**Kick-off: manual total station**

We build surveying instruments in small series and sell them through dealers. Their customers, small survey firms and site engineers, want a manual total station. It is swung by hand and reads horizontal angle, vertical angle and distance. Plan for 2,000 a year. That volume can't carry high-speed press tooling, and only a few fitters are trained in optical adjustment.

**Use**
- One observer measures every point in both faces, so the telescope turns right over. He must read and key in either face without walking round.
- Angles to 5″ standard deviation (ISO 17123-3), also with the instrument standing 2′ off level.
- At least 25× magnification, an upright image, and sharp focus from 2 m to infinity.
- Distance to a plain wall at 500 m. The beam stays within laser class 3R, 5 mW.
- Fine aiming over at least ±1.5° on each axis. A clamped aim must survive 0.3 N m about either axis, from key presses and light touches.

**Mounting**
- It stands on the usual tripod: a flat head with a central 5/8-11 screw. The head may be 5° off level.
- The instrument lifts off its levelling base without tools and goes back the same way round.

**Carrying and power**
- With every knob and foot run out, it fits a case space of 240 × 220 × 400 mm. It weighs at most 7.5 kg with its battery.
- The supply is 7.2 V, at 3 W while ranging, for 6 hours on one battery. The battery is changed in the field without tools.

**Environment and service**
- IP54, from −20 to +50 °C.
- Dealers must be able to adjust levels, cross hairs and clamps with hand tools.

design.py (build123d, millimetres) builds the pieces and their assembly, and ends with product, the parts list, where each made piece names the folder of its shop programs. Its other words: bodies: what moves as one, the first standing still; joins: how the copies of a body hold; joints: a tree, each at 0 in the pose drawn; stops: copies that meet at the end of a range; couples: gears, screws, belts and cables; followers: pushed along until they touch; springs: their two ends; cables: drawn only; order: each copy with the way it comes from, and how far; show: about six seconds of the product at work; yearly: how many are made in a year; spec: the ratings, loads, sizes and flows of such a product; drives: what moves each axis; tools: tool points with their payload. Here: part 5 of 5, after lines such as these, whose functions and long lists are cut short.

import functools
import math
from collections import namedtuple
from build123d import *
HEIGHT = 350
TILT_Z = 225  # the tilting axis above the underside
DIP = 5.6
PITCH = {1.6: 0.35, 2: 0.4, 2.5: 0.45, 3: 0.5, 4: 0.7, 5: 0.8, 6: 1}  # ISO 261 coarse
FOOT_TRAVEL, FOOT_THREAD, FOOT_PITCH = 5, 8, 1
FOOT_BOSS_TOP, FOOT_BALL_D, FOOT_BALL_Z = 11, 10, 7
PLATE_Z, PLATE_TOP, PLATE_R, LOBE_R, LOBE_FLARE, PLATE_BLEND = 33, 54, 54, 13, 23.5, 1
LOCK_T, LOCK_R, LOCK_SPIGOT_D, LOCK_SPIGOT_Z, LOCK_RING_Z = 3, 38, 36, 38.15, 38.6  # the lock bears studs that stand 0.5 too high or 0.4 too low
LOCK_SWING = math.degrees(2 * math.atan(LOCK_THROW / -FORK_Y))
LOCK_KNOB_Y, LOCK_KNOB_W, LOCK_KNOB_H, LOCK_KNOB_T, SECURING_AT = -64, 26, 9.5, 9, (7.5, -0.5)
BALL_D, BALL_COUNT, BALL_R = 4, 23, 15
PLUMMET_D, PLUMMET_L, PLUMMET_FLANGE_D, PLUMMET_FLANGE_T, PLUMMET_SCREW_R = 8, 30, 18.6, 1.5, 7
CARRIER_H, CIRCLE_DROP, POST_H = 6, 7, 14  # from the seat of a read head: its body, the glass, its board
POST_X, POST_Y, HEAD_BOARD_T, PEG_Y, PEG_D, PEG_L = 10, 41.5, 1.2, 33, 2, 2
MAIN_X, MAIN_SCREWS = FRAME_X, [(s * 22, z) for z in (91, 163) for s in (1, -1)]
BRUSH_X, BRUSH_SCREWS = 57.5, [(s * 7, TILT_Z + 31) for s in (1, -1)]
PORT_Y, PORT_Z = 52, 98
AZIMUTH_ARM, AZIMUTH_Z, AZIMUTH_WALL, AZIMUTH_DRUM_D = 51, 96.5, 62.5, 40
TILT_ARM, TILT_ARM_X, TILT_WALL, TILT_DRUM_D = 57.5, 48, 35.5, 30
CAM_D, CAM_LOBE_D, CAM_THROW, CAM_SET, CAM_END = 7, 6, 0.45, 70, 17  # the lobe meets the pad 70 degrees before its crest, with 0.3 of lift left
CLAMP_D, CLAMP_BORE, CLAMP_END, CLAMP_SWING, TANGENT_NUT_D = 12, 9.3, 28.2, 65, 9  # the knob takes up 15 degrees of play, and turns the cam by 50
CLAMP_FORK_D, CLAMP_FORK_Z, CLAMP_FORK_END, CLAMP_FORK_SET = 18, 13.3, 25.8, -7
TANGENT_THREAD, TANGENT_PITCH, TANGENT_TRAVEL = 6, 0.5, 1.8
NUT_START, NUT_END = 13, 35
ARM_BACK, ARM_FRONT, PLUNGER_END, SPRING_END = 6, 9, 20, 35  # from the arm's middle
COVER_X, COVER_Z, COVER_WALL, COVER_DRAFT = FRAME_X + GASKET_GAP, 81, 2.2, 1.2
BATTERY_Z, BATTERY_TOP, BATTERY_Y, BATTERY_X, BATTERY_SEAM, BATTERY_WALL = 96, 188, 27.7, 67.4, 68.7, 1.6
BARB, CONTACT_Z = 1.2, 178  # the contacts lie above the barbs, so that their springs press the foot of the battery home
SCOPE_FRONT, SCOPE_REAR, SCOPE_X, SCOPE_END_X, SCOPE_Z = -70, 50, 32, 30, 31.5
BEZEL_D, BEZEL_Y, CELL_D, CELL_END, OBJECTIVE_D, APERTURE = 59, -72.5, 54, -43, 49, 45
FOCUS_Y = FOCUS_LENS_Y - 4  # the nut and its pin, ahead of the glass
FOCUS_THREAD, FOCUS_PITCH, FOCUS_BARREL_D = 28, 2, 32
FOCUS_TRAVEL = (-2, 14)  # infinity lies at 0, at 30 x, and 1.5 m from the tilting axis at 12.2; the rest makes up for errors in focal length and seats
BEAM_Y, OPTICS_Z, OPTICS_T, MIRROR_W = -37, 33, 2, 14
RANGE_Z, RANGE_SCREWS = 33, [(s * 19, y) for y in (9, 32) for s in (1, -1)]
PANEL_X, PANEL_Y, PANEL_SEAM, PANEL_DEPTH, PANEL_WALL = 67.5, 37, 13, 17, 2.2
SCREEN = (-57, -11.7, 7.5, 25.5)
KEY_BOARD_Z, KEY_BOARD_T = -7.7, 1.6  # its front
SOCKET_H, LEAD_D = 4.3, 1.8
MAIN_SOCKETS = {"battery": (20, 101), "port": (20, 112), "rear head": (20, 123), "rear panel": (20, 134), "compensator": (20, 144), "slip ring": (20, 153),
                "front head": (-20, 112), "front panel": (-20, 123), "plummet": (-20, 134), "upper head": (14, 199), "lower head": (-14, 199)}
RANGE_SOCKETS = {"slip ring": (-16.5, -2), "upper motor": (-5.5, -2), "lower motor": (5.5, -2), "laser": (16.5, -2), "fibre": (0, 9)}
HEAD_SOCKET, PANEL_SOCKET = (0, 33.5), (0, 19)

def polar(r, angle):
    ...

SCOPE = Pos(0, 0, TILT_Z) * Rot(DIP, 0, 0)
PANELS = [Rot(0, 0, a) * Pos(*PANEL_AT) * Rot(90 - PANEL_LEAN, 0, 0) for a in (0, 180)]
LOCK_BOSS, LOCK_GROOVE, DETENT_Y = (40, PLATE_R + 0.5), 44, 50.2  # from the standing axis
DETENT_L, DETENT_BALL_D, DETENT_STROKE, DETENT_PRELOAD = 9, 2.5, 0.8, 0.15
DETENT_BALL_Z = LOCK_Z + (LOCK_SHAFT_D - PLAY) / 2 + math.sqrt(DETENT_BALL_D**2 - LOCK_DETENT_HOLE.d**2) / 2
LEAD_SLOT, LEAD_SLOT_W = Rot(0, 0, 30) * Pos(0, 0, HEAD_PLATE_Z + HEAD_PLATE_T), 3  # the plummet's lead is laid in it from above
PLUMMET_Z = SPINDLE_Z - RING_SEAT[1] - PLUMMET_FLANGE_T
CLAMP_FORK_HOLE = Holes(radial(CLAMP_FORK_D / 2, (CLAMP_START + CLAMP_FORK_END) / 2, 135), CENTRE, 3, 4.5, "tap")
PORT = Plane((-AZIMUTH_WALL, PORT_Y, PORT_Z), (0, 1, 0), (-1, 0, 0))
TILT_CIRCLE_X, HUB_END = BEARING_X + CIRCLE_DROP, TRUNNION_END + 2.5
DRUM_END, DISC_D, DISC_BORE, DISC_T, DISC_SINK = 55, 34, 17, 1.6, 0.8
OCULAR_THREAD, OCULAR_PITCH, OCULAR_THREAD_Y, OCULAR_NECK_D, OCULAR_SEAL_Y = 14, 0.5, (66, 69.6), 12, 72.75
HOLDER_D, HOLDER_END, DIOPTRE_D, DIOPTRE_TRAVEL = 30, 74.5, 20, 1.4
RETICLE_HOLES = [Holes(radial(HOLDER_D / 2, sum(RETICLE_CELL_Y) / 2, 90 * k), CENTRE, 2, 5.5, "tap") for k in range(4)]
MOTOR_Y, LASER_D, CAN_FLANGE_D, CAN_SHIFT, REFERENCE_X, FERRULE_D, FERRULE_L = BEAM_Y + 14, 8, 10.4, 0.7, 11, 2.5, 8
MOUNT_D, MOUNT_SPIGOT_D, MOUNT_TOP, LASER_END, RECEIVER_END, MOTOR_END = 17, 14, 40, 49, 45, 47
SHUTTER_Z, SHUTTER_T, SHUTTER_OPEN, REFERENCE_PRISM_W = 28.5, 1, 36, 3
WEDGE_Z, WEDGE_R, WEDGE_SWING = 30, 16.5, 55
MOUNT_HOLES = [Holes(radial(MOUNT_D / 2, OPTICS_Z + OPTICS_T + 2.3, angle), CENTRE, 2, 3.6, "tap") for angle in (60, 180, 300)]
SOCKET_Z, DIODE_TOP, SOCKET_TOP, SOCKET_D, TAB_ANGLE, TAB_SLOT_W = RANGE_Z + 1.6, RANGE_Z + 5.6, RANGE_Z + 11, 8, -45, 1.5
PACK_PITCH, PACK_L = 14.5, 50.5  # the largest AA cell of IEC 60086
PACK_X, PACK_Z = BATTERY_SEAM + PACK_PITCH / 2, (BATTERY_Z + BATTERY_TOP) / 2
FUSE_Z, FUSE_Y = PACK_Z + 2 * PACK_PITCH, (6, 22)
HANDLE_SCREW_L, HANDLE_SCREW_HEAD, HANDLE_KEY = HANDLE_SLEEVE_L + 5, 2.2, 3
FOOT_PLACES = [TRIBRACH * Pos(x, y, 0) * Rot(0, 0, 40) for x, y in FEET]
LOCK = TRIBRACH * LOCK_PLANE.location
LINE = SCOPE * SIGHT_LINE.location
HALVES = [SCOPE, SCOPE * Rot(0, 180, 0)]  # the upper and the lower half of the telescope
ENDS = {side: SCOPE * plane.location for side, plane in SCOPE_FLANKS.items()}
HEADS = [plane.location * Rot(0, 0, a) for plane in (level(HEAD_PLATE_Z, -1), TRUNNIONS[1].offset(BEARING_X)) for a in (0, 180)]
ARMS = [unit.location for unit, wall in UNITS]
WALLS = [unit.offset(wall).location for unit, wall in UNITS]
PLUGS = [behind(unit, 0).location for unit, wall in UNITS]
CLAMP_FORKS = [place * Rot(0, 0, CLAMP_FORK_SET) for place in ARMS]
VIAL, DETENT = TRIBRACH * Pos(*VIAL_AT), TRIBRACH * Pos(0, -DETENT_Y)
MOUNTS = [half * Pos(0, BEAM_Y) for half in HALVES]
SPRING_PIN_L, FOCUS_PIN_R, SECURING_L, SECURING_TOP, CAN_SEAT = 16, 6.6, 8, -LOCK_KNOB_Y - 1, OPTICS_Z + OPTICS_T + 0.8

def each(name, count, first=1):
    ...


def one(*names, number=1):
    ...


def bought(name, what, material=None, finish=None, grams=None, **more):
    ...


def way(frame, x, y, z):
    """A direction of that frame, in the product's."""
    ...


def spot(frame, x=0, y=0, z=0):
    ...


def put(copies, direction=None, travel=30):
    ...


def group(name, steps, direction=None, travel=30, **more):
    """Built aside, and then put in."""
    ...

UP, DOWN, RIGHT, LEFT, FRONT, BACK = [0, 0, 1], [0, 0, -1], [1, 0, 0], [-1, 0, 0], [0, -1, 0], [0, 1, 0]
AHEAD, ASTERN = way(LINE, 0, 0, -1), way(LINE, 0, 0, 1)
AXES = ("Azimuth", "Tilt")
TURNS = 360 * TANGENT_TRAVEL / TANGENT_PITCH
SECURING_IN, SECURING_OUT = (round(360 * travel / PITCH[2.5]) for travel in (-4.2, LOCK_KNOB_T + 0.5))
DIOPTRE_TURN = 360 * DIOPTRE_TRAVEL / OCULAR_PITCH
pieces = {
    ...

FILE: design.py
    **{name: {"bought": what} for name, what in {
        "Ball": f"BALL {BALL_D}", "Azimuth tip": "ISO2338 4x55", "Tilt tip": "ISO2338 4x28", "Focus pin": "ISO2338 2.5x6", "Panel insert": "INSERT M2x3", "Objective seal": "ORING 54x1", "Trunnion seal": "ORING 10x1",
        "Centre plate screw": "ISO10642 M2x6", "Retainer screw": "ISO7045 M2.5x4", "Lock shaft screw": "ISO4026 M3x5", "Sole screw": "ISO4762 M4x12", "Centre cap screw": "ISO7045 M2x5",
        "Head plate screw": "ISO10642 M2.5x6", "Head screw": "ISO4762 M2x18", "Spindle screw": "ISO7380 M4x8", "Dust cover screw": "ISO4762 M2x6", "Keeper screw": "ISO4026 M3x6",
        "Fork screw": "ISO4026 M3x3", "Tangent knob screw": "ISO4026 M3x6", "Optics screw": "ISO7045 M2x6", "Range screw": "ISO7045 M2x6",
        "Hood screw": "ISO4762 M2.5x12", "Sight screw": "TAPPING 2.2x6.5", "Trunnion screw": "ISO4762 M2.5x5", "Bearing screw": "ISO10642 M3x8", "Hub screw": "ISO4762 M2.5x8",
        "Brush screw": "ISO7045 M2x6", "Shield screw": "ISO7045 M2x5", "Compensator screw": "ISO4762 M3x8", "Vial screw": "ISO4762 M2.5x6", "Main board screw": "ISO7045 M2.5x6",
        "Seat screw": "ISO4762 M2.5x8", "Key board screw": "TAPPING 2.2x6.5", "Stop screw": "ISO7380 M5x6", "Circular vial screw": "ISO4762 M2x6", "Securing screw": "ISO4026 M2.5x8", "Lug screw": "ISO10642 M3x8",
        "Plummet screw": "ISO4762 M2x6", "Reticle screw": "ISO4026 M2x4", "Dioptre screw": "ISO4026 M2x4", "Mount screw": "ISO4026 M2x3", "Ferrule screw": "ISO4026 M2x3", "Spindle dowel": "ISO2338 3x8",
        "Compensator dowel": "ISO2338 2x6", "Vial washer": "DIN137 M2.5", "Vial ring": "ORING 11x1", "Plummet ring": "ORING 9x1", "Focus seal": "ORING 34x1", "Eyepiece seal": "ORING 12x1"}.items()},
    **bought("Cover screw", "ISO7045 M2.5x16", finish="stainless steel"),
    **bought("Panel screw", "ISO7045 M2x12", finish="stainless steel"),
}

bodies = {
    "base": one("Base plate", "Tripod bush", "Centre plate") + each("Centre plate screw", 3) + each("Foot plug", 3),
    **{f"foot {n}": one("Foot screw", "Foot knob", "Foot sleeve", "Foot pin", "Stop screw", number=n) for n in (1, 2, 3)},
    "stand": one("Upper plate", "Circular vial", "Vial ring", "Wave washer", "Lock retainer", "Lock shaft screw", "Detent", "Sole", "Lug", "Lug screw", "Centre cap", "Axis sleeve", "Azimuth hub", "Glass circle")
    + each("Ball", BALL_COUNT)
    + [c for name in ("Foot bush", "Foot nut", "Foot cap", "Circular vial screw", "Retainer screw", "Stud", "Sole screw", "Centre cap screw") for c in each(name, 3)],
    "lock ring": one("Lock ring") + each("Fork pin", 2),
    "lock knob": one("Lock shaft", "Lock knob", "Lock knob pin"),
    "securing screw": one("Securing screw"),
    "detent": one("Detent ball"),
    "alidade": one("Frame", "Spindle", "Spindle nut", "Spindle dowel", "Laser plummet", "Plummet ring", "Head plate", "Deck cap", "Dust cover", "Dust gasket", "Felt ring", "Azimuth plunger housing", "Tilt plunger housing",
                   "Brush block", "Circle shield", "Compensator", "Plate vial", "Serial port", "Main board", "Side cover", "Battery cover", "Spring contacts", "Battery contacts", "Battery case", "Battery lid", "Cells",
                   "Pack fuse", "Contact gasket", "Vent membrane", "Handle grip", "Handle shell")
    + [c for name, count in (("Head plate screw", 2), ("Head carrier", 4), ("Fold prism", 4), ("Head board", 4), ("Head screw", 8), ("Spindle screw", 3), ("Dust cover screw", 6), ("Knob bush", 2), ("Tangent nut", 2),
                             ("Plunger spring", 2), ("Bearing sleeve", 2), ("Bearing screw", 8), ("Brush screw", 2), ("Shield screw", 2), ("Compensator screw", 3), ("Vial screw", 2),
                             ("Compensator dowel", 2), ("Vial washer", 2), ("Plummet screw", 3),
                             ("Main board screw", 4), ("Side gasket", 2), ("Cover screw", 12), ("Seat gasket", 2), ("Panel back", 2), ("Panel insert", 8), ("Seat screw", 12), ("Panel gasket", 2), ("Panel bezel", 2),
                             ("Panel window", 2), ("Display", 2), ("Display cushion", 2), ("Key mat", 2), ("Key board", 2), ("Key board screw", 12), ("Panel screw", 8), ("Sealing dot", 2), ("Handle sleeve", 2), ("Handle screw", 2)) for c in each(name, count)],
    "telescope": one("Telescope body", "Objective cell", "Objective", "Lens ring", "Coupling prism", "Beam tube", "Focus tube", "Beam splitter", "Erecting prism", "Reticle", "Eyepiece holder", "Objective seal", "Cable sleeve",
                     "Fibre receiver", "Ranging laser", "Range board", "Counterweight", "Tilt hub", "Brake drum", "Slip ring disc", "Reticle cell", "Eyepiece seal", "Reference ferrule", "Fibre socket", "Fibre ferrule",
                     "Ferrule screw", "Trunnion shim", "Trunnion washer", "Focus washer", "Diffuser") + ["Glass circle-2"]
    + [c for name, count in (("Reticle screw", 4), ("Optics mount", 2), ("Mount screw", 6), ("Sight mark", 2),
                             ("Cell screw", 2), ("Tube screw", 2), ("Optics plate", 2), ("Optics screw", 6), ("Shutter motor", 2), ("Range screw", 8), ("Hood gasket", 2), ("Hood", 2), ("Hood screw", 8), ("Rough sight", 2),
                             ("Sight lens", 2), ("Sight screw", 4), ("Trunnion seal", 2), ("Trunnion", 2), ("Trunnion screw", 8), ("Hub screw", 6)) for c in each(name, count)],
    "eyepiece": one("Eyepiece", "Ocular", "Dioptre ring", "Dioptre screw"),
    "focus ring": one("Focus ring", "Focus seal"),
    "focus lens": one("Focus slide", "Slide spring", "Focus lens", "Focus nut", "Focus pin"),
    "shutter 1": one("Shutter shaft", "Grey wedge"),
    "shutter 2": ["Shutter shaft-2", "Diffuser-2", *one("Shutter", "Reference prism")],
}
joints = [
    {"name": "level", "type": "slide", "on": "base", "moves": "stand", "at": [0, 0, PLATE_Z], "axis": UP, "range": [-FOOT_TRAVEL, FOOT_TRAVEL]},
    *({"name": f"foot screw {n}", "type": "hinge", "on": "base", "moves": f"foot {n}", "at": spot(place, z=FOOT_BALL_Z), "axis": UP} for n, place in enumerate(FOOT_PLACES, 1)),
    {"name": "lock knob", "type": "hinge", "on": "stand", "moves": "lock knob", "at": spot(LOCK, z=LOCK_GROOVE), "axis": way(LOCK, 0, 0, 1), "range": [0, 180], "holds_by": one("Detent ball", "Lock shaft")},
    {"name": "detent", "type": "slide", "on": "stand", "moves": "detent", "at": spot(DETENT, z=DETENT_BALL_Z), "axis": UP, "range": [-DETENT_PRELOAD, DETENT_STROKE - DETENT_PRELOAD]},
    {"name": "securing screw", "type": "screw", "on": "lock knob", "moves": "securing screw", "at": spot(LOCK, *SECURING_AT, SECURING_TOP - SECURING_L / 2), "axis": way(LOCK, 0, 0, 1), "pitch": PITCH[2.5],
     "range": [SECURING_IN, SECURING_OUT], "comes_out": True},  # screwed home, it bars the locked knob for transport
    {"name": "lock ring", "type": "hinge", "on": "stand", "moves": "lock ring", "at": [0, 0, LOCK_RING_Z + LOCK_T / 2], "axis": UP, "range": [-LOCK_SWING, 0], "holds_by": ["Wave washer-1", "Lock ring-1"]},
    {"name": "azimuth", "type": "hinge", "on": "stand", "moves": "alidade", "at": [0, 0, AZIMUTH_Z], "axis": UP, "holds_by": ["Azimuth pad-1", "Axis sleeve-1"]},
    {"name": "tilt", "type": "hinge", "on": "alidade", "moves": "telescope", "at": [0, 0, TILT_Z], "axis": RIGHT, "holds_by": ["Tilt pad-1", "Brake drum-1"]},
    {"name": "focus", "type": "hinge", "on": "telescope", "moves": "focus ring", "at": spot(LINE, z=SCOPE_REAR), "axis": ASTERN, "range": sorted(-360 * end / FOCUS_PITCH for end in FOCUS_TRAVEL)},
    {"name": "focus lens", "type": "slide", "on": "telescope", "moves": "focus lens", "at": spot(LINE, z=FOCUS_Y), "axis": ASTERN, "range": list(FOCUS_TRAVEL)},
    {"name": "dioptre", "type": "screw", "on": "telescope", "moves": "eyepiece", "at": spot(LINE, z=HOLDER_END), "axis": ASTERN, "pitch": OCULAR_PITCH, "range": [-DIOPTRE_TURN, DIOPTRE_TURN]},
    *({"name": f"shutter {n}", "type": "hinge", "on": "telescope", "moves": f"shutter {n}", "at": spot(half, 0, MOTOR_Y, OPTICS_Z), "axis": way(half, 0, 0, 1), "range": swing}
      for n, half, swing in zip((1, 2), HALVES, ([-WEDGE_SWING, WEDGE_SWING], [-SHUTTER_OPEN, SHUTTER_OPEN]))),
]
couples = [
    {"follows": "foot screw 1", "drive": "level", "ratio": -360 / FOOT_PITCH, "between": ["Foot screw-1", "Foot nut-1"]},
    {"follows": "foot screw 2", "drive": "level", "ratio": -360 / FOOT_PITCH, "between": ["Foot screw-2", "Foot nut-2"]},
    {"follows": "foot screw 3", "drive": "level", "ratio": -360 / FOOT_PITCH, "between": ["Foot screw-3", "Foot nut-3"]},
    {"follows": "focus lens", "drive": "focus", "ratio": -FOCUS_PITCH / 360, "between": ["Focus nut-1", "Focus ring-1"]},
]
followers = [{"joint": "lock ring", "between": ["Fork pin-1", "Lock shaft-1"], "pushed": True}, {"joint": "detent", "between": one("Detent ball", "Lock shaft"), "toward": -1}]
stops = [{"joint": "focus lens", "at": end, "between": ["Focus pin-1", "Focus tube-1"]} for end in FOCUS_TRAVEL]
stops += [{"joint": "level", "at": end, "between": one(*pair)} for end, pair in ((-FOOT_TRAVEL, ("Foot bush", "Foot sleeve")), (FOOT_TRAVEL, ("Foot nut", "Stop screw")))]
stops += [{"joint": "lock knob", "at": end, "between": one("Lock shaft", "Lock shaft screw")} for end in (0, 180)]
stops += [{"joint": "securing screw", "at": SECURING_IN, "between": one("Securing screw", "Upper plate")}]
stops += [{"joint": "dioptre", "at": end, "between": one(part, "Eyepiece holder")} for end, part in ((-DIOPTRE_TURN, "Dioptre ring"), (DIOPTRE_TURN, "Eyepiece"))]
springs, tangent_steps = [], []

# Clamp: 0.3 N m on the knob, clockwise, drives the pad on the drum with 280 N; the cam locks itself, and the axes are held with 1.3 and 1 N m.
for n, (axis, arm, wall, plug, centre) in enumerate(zip(AXES, ARMS, WALLS, PLUGS, ([0, 0, AZIMUTH_Z], [-TILT_ARM_X, 0, TILT_Z])), 1):
    name, out, back = axis.lower(), way(arm, 0, 0, 1), way(arm, 0, 0, -1)
    bodies |= {f"{name} brake": one(f"{axis} brake ring", f"{axis} pad"),  # the pad slides in its bore by a few tenths
               f"{name} cam": [f"Clamp cam-{n}"], f"{name} plunger": [f"Plunger-{n}"],
               f"{name} clamp": [f"{axis} clamp sleeve-1", *one("Clamp knob", "Keeper screw", "Clamp fork", "Fork screw", number=n)],
               f"{name} tangent": [f"{axis} tip-1", *one("Tangent screw", "Tangent knob", "Tangent knob screw", number=n)]}
    joints += [
        {"name": f"{name} clamp", "type": "hinge", "on": "alidade", "moves": f"{name} clamp", "at": spot(wall), "axis": out, "range": [0, CLAMP_SWING]},
        {"name": f"{name} tangent", "type": "screw", "on": "alidade", "moves": f"{name} tangent", "at": spot(wall, z=NUT_END), "axis": out, "pitch": TANGENT_PITCH, "range": [-TURNS, TURNS]},
        {"name": f"{name} fine", "type": "hinge", "on": "alidade", "moves": f"{name} brake", "at": centre, "axis": way(arm, 0, 1, 0), "range": [-2.1, 2.1]},
        {"name": f"{name} cam", "type": "hinge", "on": f"{name} brake", "moves": f"{name} cam", "at": spot(arm, z=6), "axis": out, "range": [0, CLAMP_SWING]},
        {"name": f"{name} plunger", "type": "slide", "on": "alidade", "moves": f"{name} plunger", "at": spot(plug, z=15), "axis": out, "range": [-2, 2]},
    ]
    followers += [{"joint": f"{name} fine", "between": [f"Clamp cam-{n}", f"{axis} tip-1"], "toward": 1},
                  {"joint": f"{name} plunger", "between": [f"Plunger-{n}", f"{axis} brake ring-1"], "toward": 1},
                  {"joint": f"{name} cam", "between": one("Clamp cam", "Clamp fork", number=n), "pushed": True}]
    stops += [{"joint": f"{name} clamp", "at": CLAMP_SWING, "between": one("Keeper screw", "Knob bush", number=n)}, {"joint": f"{name} cam", "at": 0, "between": [f"Clamp cam-{n}", f"{axis} pad-1"]}]
    stops += [{"joint": f"{name} tangent", "at": end, "between": [f"{part}-{n}", f"Tangent nut-{n}"]} for end, part in ((-TURNS, "Tangent knob"), (TURNS, "Tangent screw"))]
    springs += [{"copy": f"Plunger spring-{n}", "from": ["alidade", spot(plug, z=SPRING_END)], "to": [f"{name} plunger", spot(plug, z=PLUNGER_END)]}]
    side = way(arm, 0, 1, 0)
    knobs = [put(f"Knob bush-{n}"), put(f"Clamp knob-{n}", out), put(f"Tangent nut-{n}", out), *group(f"{name} screw", [put(f"Tangent screw-{n}"), put(f"{axis} tip-1", back, 15)], back, 60),
             put(f"{axis} clamp sleeve-1", back, 90), put(f"Keeper screw-{n}", side, 8), put(f"Tangent knob-{n}", out), put(f"Tangent knob screw-{n}", side, 10)]
    tangent_steps.append([
        put(f"Clamp cam-{n}", out, 70), {"put": [f"Clamp fork-{n}"], "path": [way(arm, 0, 0, CAM_END + 0.2 - CLAMP_FORK_Z), [40 * v for v in (FRONT, LEFT)[n - 1]]]},
        *group(f"{name} knobs", knobs, out, 70), put(f"Fork screw-{n}", way(CLAMP_FORKS[n - 1], *CLAMP_FORK_HOLE.face.z_dir), 6),
        *group(f"{name} counter spring", [put(f"{axis} plunger housing-1"), put(f"Plunger spring-{n}", out), put(f"Plunger-{n}", out)], back, 70)])


def brake_steps(n):
    return [put(f"{AXES[n - 1]} brake ring-1"), put(f"{AXES[n - 1]} pad-1", way(ARMS[n - 1], -1, 0, 0), 60)]


def head_steps(n):
    return [put(f"Head carrier-{n}"), put(f"Fold prism-{n}", way(HEADS[n - 1], 0, 0, 1), 15)]


def aimed(n):
    """The optics plate with the mount, the motor and the vane of that half."""
    out, back, mount = way(HALVES[n - 1], 0, 0, 1), way(HALVES[n - 1], 0, 0, -1), MOUNTS[n - 1]
    can = [put(f"Optics mount-{n}"), put(("Fibre receiver-1", "Ranging laser-1")[n - 1], out), *(put(copy, way(mount, *holes.face.z_dir), 6) for copy, holes in zip(each("Mount screw", 3, 3 * n - 2), MOUNT_HOLES))]
    vane = [put("Grey wedge-1", back, 10)] if n == 1 else [put("Reference ferrule-1", out, 10), *group("vane", [put("Shutter-1"), put(["Reference prism-1", "Diffuser-2"], out, 10)], back, 10)]
    return [put(f"Optics plate-{n}"), *group(f"mount {n}", can, out), put(one("Shutter motor", "Shutter shaft", number=n), out), *vane]


def half_steps(n):
    out = way(HALVES[n - 1], 0, 0, 1)
    fibres = [put("Fibre socket-1", out, 10), put("Fibre ferrule-1", out, 10), put("Ferrule screw-1", ASTERN, 6)]
    return [put(f"Cell screw-{n}", out, 10), put(f"Tube screw-{n}", out, 25), *group(f"optics {n}", aimed(n), out), put(each("Optics screw", 3, 3 * n - 2), out),
            *(group("receiver", [put("Range board-1"), *fibres], out) if n == 1 else [put("Counterweight-1", out)]), put(each("Range screw", 4, 4 * n - 3), out)]


def hood_steps(n):
    out = way(HALVES[n - 1], 0, 0, 1)
    sight = [put(f"Rough sight-{n}"), put(f"Sight mark-{n}", AHEAD, 10), put(f"Sight lens-{n}", ASTERN, 10)]
    return [put(f"Hood gasket-{n}", out), *group(f"hood {n}", [put(f"Hood-{n}"), *group(f"sight {n}", sight, out), put(each("Sight screw", 2, 2 * n - 1), out)], out, 40), put(each("Hood screw", 4, 4 * n - 3), out, 40)]


def panel_steps(n):
    out, back = way(PANELS[n - 1], 0, 0, 1), way(PANELS[n - 1], 0, 0, -1)
    return [
        put(f"Seat gasket-{n}", out), *group(f"panel back {n}", [put(f"Panel back-{n}"), put(each("Panel insert", 4, 4 * n - 3), out)], out), put(each("Seat screw", 6, 6 * n - 5), out), put(f"Panel gasket-{n}", out),
        *group(f"panel {n}", [put(f"Panel bezel-{n}"), put(f"Panel window-{n}", back), put(f"Display cushion-{n}", back), put(f"Key mat-{n}", back), *group(f"keys {n}", [put(f"Key board-{n}"), put(f"Display-{n}", out)], back),
                              put(each("Key board screw", 6, 6 * n - 5), back)], out),
        put(each("Panel screw", 4, 4 * n - 3), out)]


def bearing_steps(n, out):
    return [*group(f"trunnion {n}", [put(f"Trunnion-{n}"), put(f"Trunnion seal-{n}", [-v for v in out], 8)], out, 45), put(each("Trunnion screw", 4, 4 * n - 3), out, 45), *[put("Trunnion shim-1", out, 40)] * (n == 2),
            put(f"Bearing sleeve-{n}", out, 40), put(each("Bearing screw", 4, 4 * n - 3), out, 40)]


heads = [put("Head plate-1"), *(step for n in (1, 2) for step in group(f"head {n}", head_steps(n), DOWN, 20))]
axis_unit = [
    put("Axis sleeve-1"), *group("azimuth brake", brake_steps(1), UP, 40), put("Azimuth hub-1", UP), put("Glass circle-1", UP), *(put(each("Ball", BALL_COUNT)[k::3], UP, 10) for k in range(3)),
    *group("spindle", [put("Spindle-1"), put("Spindle dowel-1", UP, 10), *group("heads", heads, UP, 25), put(each("Head plate screw", 2), UP)], UP, 80), put("Spindle nut-1", DOWN, 15),
    *group("plummet", [put("Laser plummet-1"), put("Plummet ring-1", UP)], DOWN, 40), put(each("Plummet screw", 3), DOWN, 10),
    *(step for n in (1, 2) for step in ({"put": [f"Head board-{n}"], "path": [[0, 0, -2.5], way(HEADS[n - 1], 0, 30, 0)]}, put(each("Head screw", 2, 2 * n - 1), DOWN))),
]
eyepiece = [
    put("Eyepiece holder-1"), put("Eyepiece seal-1", ASTERN, 10), *group("eyepiece", [put("Eyepiece-1"), put("Ocular-1", AHEAD, 15)], AHEAD, 30), put("Dioptre ring-1", ASTERN, 10), put("Dioptre screw-1", way(LINE, 0, 1, 0), 6),
    *group("reticle", [put("Reticle cell-1"), put("Reticle-1", AHEAD, 10)], AHEAD, 15), *(put(copy, way(LINE, *holes.face.z_dir), 6) for copy, holes in zip(each("Reticle screw", 4), RETICLE_HOLES)),
]
focusing_lens = [put("Focus slide-1"), put("Focus lens-1", AHEAD, 10), put("Slide spring-1", way(LINE, 0, -1, 0), 5)]
telescope = [
    put("Telescope body-1"),
    *group("focusing tube", [put("Focus tube-1"), put("Beam splitter-1", AHEAD, 10), *group("focusing lens", focusing_lens, ASTERN, 60), put("Focus nut-1", ASTERN, 60),
                             put("Focus pin-1", way(LINE, 0, 1, 0), 12), put("Erecting prism-1", ASTERN, 35)], ASTERN, 80),
    *group("focus ring", [put("Focus ring-1"), put("Focus seal-1", AHEAD, 40)], ASTERN, 60), put("Focus washer-1", ASTERN, 15), *group("eyepiece holder", eyepiece, ASTERN, 15),
    put("Objective seal-1", AHEAD, 10),
    *group("objective", [put("Objective cell-1"), put("Coupling prism-1", ASTERN, 15), put("Diffuser-1", ASTERN, 20), put("Beam tube-1", AHEAD, 30), put("Objective-1", AHEAD, 20), put("Lens ring-1", AHEAD, 10)], AHEAD, 50),
    *half_steps(1), *half_steps(2), *hood_steps(2),
]

feet = [
    put("Base plate-1"), put("Tripod bush-1", UP, 15), put("Centre plate-1", UP, 10), put(each("Centre plate screw", 3), UP, 10), put(each("Foot screw", 3), DOWN, 50), put(each("Foot plug", 3), DOWN, 10),
    put(each("Foot knob", 3), UP, 35), put(each("Foot sleeve", 3), UP, 35), *(put(f"Foot pin-{n}", way(place, 1 if n == 3 else -1, 0, 0), 30) for n, place in enumerate(FOOT_PLACES, 1)),
]
tribrach = [
    put("Upper plate-1"), put(each("Foot bush", 3), DOWN, 35), put(each("Foot nut", 3), UP, 25),
    put("Vial ring-1", UP, 12), put("Circular vial-1", UP, 12), put(each("Circular vial screw", 3), DOWN, 20), put("Wave washer-1", DOWN, 25),
    *group("lock ring", [put("Lock ring-1"), put(each("Fork pin", 2), DOWN, 10)], DOWN, 20), put("Lock retainer-1", DOWN, 25), put(each("Retainer screw", 3), DOWN, 25),
    *group("lock knob", [put("Lock shaft-1"), put("Lock knob-1", way(LOCK, 0, 0, 1), 12), put("Lock knob pin-1", UP, 12), put("Securing screw-1", way(LOCK, 0, 0, 1), 12)], way(LOCK, 0, 0, 1), 40),
    put("Lock shaft screw-1", DOWN, 8), put(one("Detent", "Detent ball"), UP, 20), *group("feet", feet, DOWN, 30), put(each("Stop screw", 3), UP, 20), put(each("Foot cap", 3), UP, 20),
]
order = [
    put("Frame-1"), *({"put": [f"Sealing dot-{n}"], "path": [[0, 0, -1], [side * 20, 0, 0]]} for n, side in ((1, 1), (2, -1))), put(each("Vial washer", 2), UP, 10), put("Plate vial-1", UP, 10), put(each("Vial screw", 2), UP, 10),
    *group("standing axis", axis_unit, DOWN, 80), put(each("Spindle screw", 3), UP, 20), put("Deck cap-1", UP, 10), *tangent_steps[0],
    put("Dust gasket-1", DOWN, 35), *group("dust cover", [put("Dust cover-1"), put("Felt ring-1", UP)], DOWN, 35), put(each("Dust cover screw", 6), DOWN, 35),
    *group("sole", [put("Sole-1"), put("Lug-1", UP, 10), put("Lug screw-1", DOWN, 12)], DOWN, 25), put(each("Sole screw", 3), DOWN), put("Centre cap-1", DOWN, 10), put(each("Centre cap screw", 3), DOWN, 12), put(each("Stud", 3), DOWN, 12),
    *group("telescope", telescope, FRONT, 140), *bearing_steps(1, RIGHT), *bearing_steps(2, LEFT),
    *group("head 3", head_steps(3), RIGHT), *group("head 4", head_steps(4), RIGHT), *group("tilt circle", [put("Tilt hub-1"), put("Glass circle-2", RIGHT, 10)], RIGHT), put(each("Hub screw", 3), RIGHT),
    put(each("Head board", 2, 3), RIGHT), put(each("Head screw", 4, 5), RIGHT, 35), put("Circle shield-1", RIGHT, 10), put(each("Shield screw", 2), RIGHT, 15),
    put("Trunnion washer-1", LEFT), *group("tilt brake", brake_steps(2), LEFT), put("Brake drum-1", LEFT), put(each("Hub screw", 3, 4), LEFT), *tangent_steps[1],
    # The slip ring's plug goes through the trunnion to the range board; only then are the sleeve and the upper hood put on
    put(one("Slip ring disc", "Brush block"), LEFT, 15), put(each("Brush screw", 2), LEFT, 15), put("Cable sleeve-1", LEFT, 45), *hood_steps(1),
    put(each("Compensator dowel", 2), LEFT), put("Compensator-1", LEFT), put(each("Compensator screw", 3), LEFT), put("Serial port-1", LEFT, 15),
    # The battery's lead is laid across the open bay; the cover over the main board and its sockets closes last
    put("Side gasket-2", LEFT, 10), *group("battery cover", [put("Battery cover-1"), put("Spring contacts-1", RIGHT, 10), put("Contact gasket-1", LEFT, 25)], LEFT, 60), put(each("Cover screw", 6, 7), LEFT, 35),
    put("Main board-1", RIGHT, 10), put(each("Main board screw", 4), RIGHT, 15), *panel_steps(1), *panel_steps(2),
    put("Side gasket-1", RIGHT, 10), put("Side cover-1", RIGHT), put(each("Cover screw", 6), RIGHT, 35),
    *group("battery", [put("Battery case-1"), put("Cells-1", RIGHT, 20), *group("battery lid", [put("Battery lid-1"), put("Battery contacts-1", RIGHT, 5), put(one("Pack fuse", "Vent membrane"), LEFT, 5)], RIGHT, 10)], LEFT, 25),
    *group("grip", [put("Handle grip-1"), put(each("Handle sleeve", 2), DOWN, 20)], UP, 20),
    *({"put": [f"Handle screw-{n}"], "path": [[0, 0, HANDLE_SCREW_L + 0.3], [side * 35, 0, 0]]} for n, side in ((1, 1), (2, -1))), put("Handle shell-1", UP, 80),
    *group("tribrach", tribrach, DOWN, 30),  # it goes on with its lock open, and comes off the same way
]

locked = [("Lock shaft screw-1", "Upper plate-1"), ("Spindle nut-1", "Spindle-1"), ("Eyepiece holder-1", "Focus tube-1"), ("Detent-1", "Upper plate-1"), ("Lug screw-1", "Lug-1"),
          *((copy, "Frame-1") for copy in each("Bearing screw", 8)),  # it also seals their holes
          *((copy, "Frame-1") for copy in each("Compensator screw", 3)),
          *(pair for n in (1, 2, 3) for pair in ((f"Foot plug-{n}", "Base plate-1"), (f"Stop screw-{n}", f"Foot screw-{n}"), (f"Stud-{n}", "Sole-1"), (f"Foot cap-{n}", f"Foot bush-{n}"))),
          *(pair for n in (1, 2) for pair in ((f"Keeper screw-{n}", f"Clamp knob-{n}"), (f"Fork screw-{n}", f"Clamp fork-{n}"), (f"Knob bush-{n}", "Frame-1"), (f"{AXES[n - 1]} plunger housing-1", "Frame-1"),
                                                (f"Cell screw-{n}", "Telescope body-1"), (f"Tube screw-{n}", "Telescope body-1")))]
joins = [
    ["Tripod bush-1", "Base plate-1", "press"], ["Lock knob pin-1", "Lock shaft-1", "press"], ["Lock knob pin-1", "Lock knob-1", "press"],
    *(join for n in (1, 2, 3) for join in ([f"Foot bush-{n}", "Upper plate-1", "press"], [f"Foot knob-{n}", f"Foot sleeve-{n}", "press"], [f"Foot pin-{n}", f"Foot screw-{n}", "press"], [f"Foot pin-{n}", f"Foot sleeve-{n}", "press"])),
    *([screwed, into, "glue"] for screwed, into in locked),  # thread lock, which a tool undoes
    *([pin, "Lock ring-1", "press"] for pin in each("Fork pin", 2)),
    ["Azimuth hub-1", "Axis sleeve-1", "glue"], ["Glass circle-1", "Azimuth hub-1", "glue"], ["Glass circle-2", "Tilt hub-1", "glue"], ["Deck cap-1", "Frame-1", "glue"], ["Felt ring-1", "Dust cover-1", "glue"],
    ["Spindle dowel-1", "Spindle-1", "press"], *([dowel, "Frame-1", "press"] for dowel in each("Compensator dowel", 2)),
    *([f"Head carrier-{n}", seat, "press"] for n, seat in enumerate(one("Head plate", "Head plate", "Frame", "Frame"), 1)),
    *([f"Fold prism-{n}", f"Head carrier-{n}", "glue"] for n in (1, 2, 3, 4)),
    ["Azimuth tip-1", "Tangent screw-1", "press"], ["Tilt tip-1", "Tangent screw-2", "press"], *([*one("Tangent nut", "Knob bush", number=n), "press"] for n in (1, 2)),
    ["Coupling prism-1", "Objective cell-1", "glue"], ["Diffuser-1", "Coupling prism-1", "glue"], ["Diffuser-2", "Shutter-1", "glue"], ["Beam tube-1", "Coupling prism-1", "glue"], ["Objective-1", "Objective cell-1", "glue"],
    *([glass, "Focus tube-1", "glue"] for glass in one("Beam splitter", "Erecting prism")), ["Reticle-1", "Reticle cell-1", "glue"],
    ["Focus lens-1", "Focus slide-1", "glue"], ["Focus pin-1", "Focus nut-1", "press"], ["Ocular-1", "Eyepiece-1", "glue"], ["Slip ring disc-1", "Brake drum-1", "glue"], ["Cable sleeve-1", "Trunnion-2", "glue"],
    ["Grey wedge-1", "Shutter shaft-1", "glue"], ["Shutter-1", "Shutter shaft-2", "glue"], ["Reference prism-1", "Shutter-1", "glue"], ["Reference ferrule-1", "Optics plate-2", "glue"], ["Fibre socket-1", "Range board-1", "glue"],
    *(join for n in (1, 2) for join in ([f"Shutter motor-{n}", f"Optics plate-{n}", "glue"], [f"Optics mount-{n}", f"Optics plate-{n}", "glue"], [f"Sight lens-{n}", f"Rough sight-{n}", "glue"], [f"Sight mark-{n}", f"Rough sight-{n}", "glue"],
                                        [f"Panel window-{n}", f"Panel bezel-{n}", "glue"], [f"Display-{n}", f"Key board-{n}", "glue"],
                                        [f"Display cushion-{n}", f"Panel window-{n}", "glue"], [f"Sealing dot-{n}", "Frame-1", "glue"])),
    *([insert, f"Panel back-{k // 4 + 1}", "press"] for k, insert in enumerate(each("Panel insert", 8))),  # melted in, and held by their knurl
    ["Spring contacts-1", "Battery cover-1", "glue"], ["Battery contacts-1", "Battery lid-1", "glue"], ["Battery lid-1", "Battery case-1", "weld"], ["Cells-1", "Battery lid-1", "glue"], ["Battery case-1", "Battery cover-1", "snap"],
    ["Pack fuse-1", "Battery lid-1", "glue"], ["Vent membrane-1", "Battery lid-1", "glue"], ["Contact gasket-1", "Battery cover-1", "glue"],
    ["Handle shell-1", "Handle grip-1", "glue"], *([sleeve, "Handle grip-1", "press"] for sleeve in each("Handle sleeve", 2)),
]


# Supply: the battery, 7.2 V and 0.42 A in the mean, feeds the main board through a PTC strap at its cells, a 1.5 A fuse and a diode. The power key of either panel switches both of its rails on.
#   5 V, 0.28 A, 0.5 A regulator on the main board: through the slip ring to the range board, where it feeds the drivers of the motors of grey wedge and shutter (four coils of 36 mA)
#   3.3 V, 0.4 A, step-down converter on the main board: controller, memory, radio, four read heads, compensator, two panels, plummet, port
#   3.3 V, 0.11 A, 0.25 A regulator on the range board: its controller and oscillator, and the laser, which one loop holds at 4 mW and a second, with a switch of its own, under 4.8 mW
#   100 V, 0.02 mA, step-up stage on the range board
# Each read head, panel and sensor has its own socket on the main board, and no lead crosses the standing axis. A lead of two to six cores is one cable, without its plugs
def lead(body, points, d=LEAD_D, finish="black rubber", ends=None):
    places = [Vector(p) for p in points]
    ways = [(after - before).normalized() for before, after in zip(places[:1] + places[:-1], places[1:] + places[-1:])]
    if ends:
        ways[0], ways[-1] = ends
    return {"d": d, "finish": finish, "through": [[body, [round(v, 2) for v in place], [round(v, 3) for v in heading]] for place, heading in zip(places, ways)]}


def over_edge(socket):
    """From behind the main board round its edge into a socket."""
    (y, z), top = MAIN_SOCKETS[socket], MAIN_X + 1.6 + SOCKET_H
    side = math.copysign(1, y)
    return [(57, side * 29.5, z), (66, side * 30, z), (top + 3.5, side * 28.5, z), (top + 5, y + side * 3, z), (top, y, z)]


def round_shield(socket):
    """From behind the circle shield round its rim into a socket."""
    (y, z), top = MAIN_SOCKETS[socket], MAIN_X + 1.6 + SOCKET_H
    side = math.copysign(1, y)
    return [(62, side * 38, z + 5), (69, side * 35.5, z + 4), (top + 4.5, y + side * 11, z + 1), (top + 4.5, y + side * 3, z), (top, y, z)]


def behind_axis(y, z):
    """Across the bay behind the standing axis, clear of the glass circle."""
    return [(-30, y, z), (0, y, z), (30, y, z), (47, y - 10, z)]


def from_head(n):
    return [spot(HEADS[n - 1], x, HEAD_SOCKET[1], POST_H + HEAD_BOARD_T + 1.5) for x in (2.5, 9)]


def from_panel(n):
    return [spot(PANELS[n - 1], *PANEL_SOCKET, z) for z in (KEY_BOARD_Z - KEY_BOARD_T - SOCKET_H, -PANEL_DEPTH - 1)]


def in_scope(points, socket):
    """Ends round the front edge of the range board in a socket."""
    (x, y), top = RANGE_SOCKETS[socket], RANGE_Z + 1.6 + SOCKET_H
    return [spot(SCOPE, *p) for p in [*points, (x, y - 8, top + 2.5), (x, y - 3, top + 5), (x, y, top)]]


def fibre(points, leaves, aside):
    """A plastic fibre in a loose sleeve."""
    (x, y), top = RANGE_SOCKETS["fibre"], DIODE_TOP + 0.2 + FERRULE_L
    places = [spot(SCOPE, *p) for p in [*points, (x + aside, y - 3, top + 7), (x + aside, y, top)]]
    return lead("telescope", places, 0.9, "orange rubber", (way(SCOPE, 0, 0, leaves), way(SCOPE, 0, 0, -1)))


def to_cell(side, z):
    """From the fuse or the minus contact along the valley between two cells to one end of the pack."""
    end = side * (PACK_L / 2 + 0.38)
    start = [(-BATTERY_SEAM - 0.7, FUSE_Y[1] - 1, FUSE_Z)] if side > 0 else [(0.5 - BATTERY_SEAM, -4, CONTACT_Z - 3.5), (-70.2, -9, FUSE_Z)]
    return [*start, (-70.4, side * 23, FUSE_Z), (-71.5, end, FUSE_Z), (-73, end, FUSE_Z), (-PACK_X, end, (FUSE_Z + z) / 2), (-PACK_X, end, z)]


battery_way = [(-COVER_X + 1.5, 0, CONTACT_Z), (-60, 3, CONTACT_Z - 2), (-58, 14, 160), (-56, 22, 146), (-54, 29, 130), (-48, 40, 108), *behind_axis(50, 102), *over_edge("battery")]
cables = [
    lead("alidade", [(0.5 - BATTERY_SEAM, 4, CONTACT_Z - 3.5), (-69.6, 4.6, FUSE_Z + 1.2), (-BATTERY_SEAM - 0.7, FUSE_Y[0] + 1, FUSE_Z)], 0.7, "red rubber"),
    *(lead("alidade", to_cell(side, PACK_Z + side * 2.5 * PACK_PITCH), 0.7, colour) for side, colour in ((1, "red rubber"), (-1, "black rubber"))),
    *(lead("alidade", [(x, y + shift, z + shift) for x, y, z in battery_way], 1.3, colour) for shift, colour in ((0.7, "red rubber"), (-0.7, "black rubber"))),
    lead("alidade", [spot(PORT.location, z=-9), (-44, PORT_Y, PORT_Z + 1), *behind_axis(54, 104), (53, 33, 109), *over_edge("port")]),
    lead("alidade", [(-53, 23, 122), (-52, 30, 121), (-45, 42, 114), *behind_axis(51, 109), (52, 28, 124), (53, 27, 137), *over_edge("compensator")[1:]]),
    lead("alidade", [(-BRUSH_X - 1, 10.5, TILT_Z + 28), (-60, 17, TILT_Z + 24), (-61, 23, TILT_Z), (-61, 25, 180), (-60, 27, 150), (-55, 30, 126), (-46, 42, 111), *behind_axis(48, 106), (53, 25, 124),
                     (54, 25, 143), (59, 28.5, 151), *over_edge("slip ring")[1:]]),
    lead("alidade", [*from_head(1), (28, -38, 112), (47, -33, 112), *over_edge("front head")]),
    lead("alidade", [*from_head(2), (-16, 38, 112), (-14, 46, 111), (0, 47.5, 111), (30, 46, 114), (47, 36, 121), *over_edge("rear head")]),
    lead("alidade", [*from_head(3), (57, 27, TILT_Z + 22), (57, 36, TILT_Z), (58, 38, TILT_Z - 13), *round_shield("upper head")]),
    lead("alidade", [*from_head(4), (57, -22, TILT_Z - 27), (58, -32, TILT_Z - 21), *round_shield("lower head")]),
    lead("alidade", [*from_panel(1), (9, -52, 116), (32, -48, 119), (48, -35, 123), *over_edge("front panel")], 3),
    lead("alidade", [*from_panel(2), (9, 52, 116), (32, 48, 122), (47, 34, 129), *over_edge("rear panel")], 3),
    lead("alidade", [(0, 0, PLUMMET_Z + PLUMMET_L), (0, 0, 110), (*polar(-1, 30), 128), *(spot(LEAD_SLOT, r, 0, 0.7) for r in (4, 12, 21)), (40, 10, 128), (48, -14, 130), *over_edge("plummet")], 1.2),
    lead("telescope", [spot(ENDS[-1], 0, y, z) for y, z in ((-DISC_BORE / 2, DRUM_END), (-4.5, DRUM_END), (-0.8, HUB_END + 3), (0, HUB_END), (0, 40), (0, 25))] + in_scope([(-21, -2, 3.5), (-20.5, -6, 16), (-17.5, -10, 30)], "slip ring")),
    lead("telescope", in_scope([(-4, MOTOR_Y, OPTICS_Z + 9), (-7.5, MOTOR_Y + 4, OPTICS_Z + 9)], "upper motor"), 1.2),
    lead("telescope", in_scope([(4, MOTOR_Y, -OPTICS_Z - 9), (11, -18, -41), (18, -11, -32), (22, -5, -10), (22, -5, 8), (17, -10, 25), (10, -10, 32)], "lower motor"), 1.2),
    lead("telescope", in_scope([(0, BEAM_Y, -LASER_END), (4, BEAM_Y + 1, -53), (14, -27, -50), (21, -11, -34), (22, -2, -10), (22, -2, 8), (20, -9, 26)], "laser"), 1.2),
    fibre([(0, BEAM_Y, RECEIVER_END), (0, BEAM_Y + 3.5, 53.5), (0, -25, 57), (0, -2, 57)], 1, 0.45),
    fibre([(-REFERENCE_X, BEAM_Y, -OPTICS_Z - FERRULE_L), (-REFERENCE_X - 0.5, BEAM_Y + 2.5, -47.5), (-13.5, -28, -50), (-15.5, -21.5, -47.5), (-19, -14, -37), (-22, -5, -14), (-22, -5, 4), (-17, -13, 21),
           (-12, -14, 34), (-9, -12, 48), (-5.5, -7, 54.5), (-2.5, -0.5, 56.5)], -1, -0.45),
    *(lead("alidade", [spot(panel, x, 7, KEY_BOARD_Z + z) for x, z in ((SCREEN[0] - 2.6, 0.6), (-63.2, 0.6), (-64.9, -0.8), (-63.8, -2.4), (-61.5, -2.5))], 0.3, "white plastic") for panel in PANELS),  # flat cables of the displays
]

product = {
    "name": "Total station",
    "yearly": 2000,
    "pieces": pieces,
    "bodies": bodies,
    "joins": joins,
    "joints": joints,
    "couples": couples,
    "followers": followers,
    "stops": stops,
    "springs": springs,
    "cables": cables,
    "drives": [{"joint": f"shutter {n}", "by": one("Shutter motor", "Shutter shaft", number=n), "rated": 0.0002, "peak": 0.0003, "speed": 1800} for n in (1, 2)],
    "tools": [{"on": "Objective cell-1", "at": spot(LINE, z=BEZEL_Y), "payload_kg": 0}],
    "order": order,
    "show": [
        {"move": {"level": 1, "azimuth clamp": CLAMP_SWING, "tilt clamp": CLAMP_SWING}, "seconds": 0.7},
        {"move": {"azimuth": 60, "tilt": -30}, "seconds": 1.2},
        {"move": {"azimuth clamp": 0, "tilt clamp": 0}, "seconds": 0.4},
        {"move": {"azimuth tangent": 360, "tilt tangent": -360, "focus": -360, "shutter 1": 40, "shutter 2": -SHUTTER_OPEN}, "seconds": 0.8},
        {"move": {"azimuth clamp": CLAMP_SWING, "tilt clamp": CLAMP_SWING, "shutter 1": 0, "shutter 2": 0}, "seconds": 0.4},
        {"move": {"azimuth": 240, "tilt": -150 - 2 * DIP, "shutter 2": SHUTTER_OPEN}, "seconds": 1.8},
        {"move": {"azimuth": 360, "tilt": -360, "level": 0, "shutter 2": 0}, "seconds": 1.5},
    ],
    "spec": {"grams": 6500, "size": [210, 190, HEIGHT], "volts": 7.2, "watts": 3, "ip": 54, "run_hours": 6, "mates": [["Tripod bush-1", "5/8-11"]]},
}
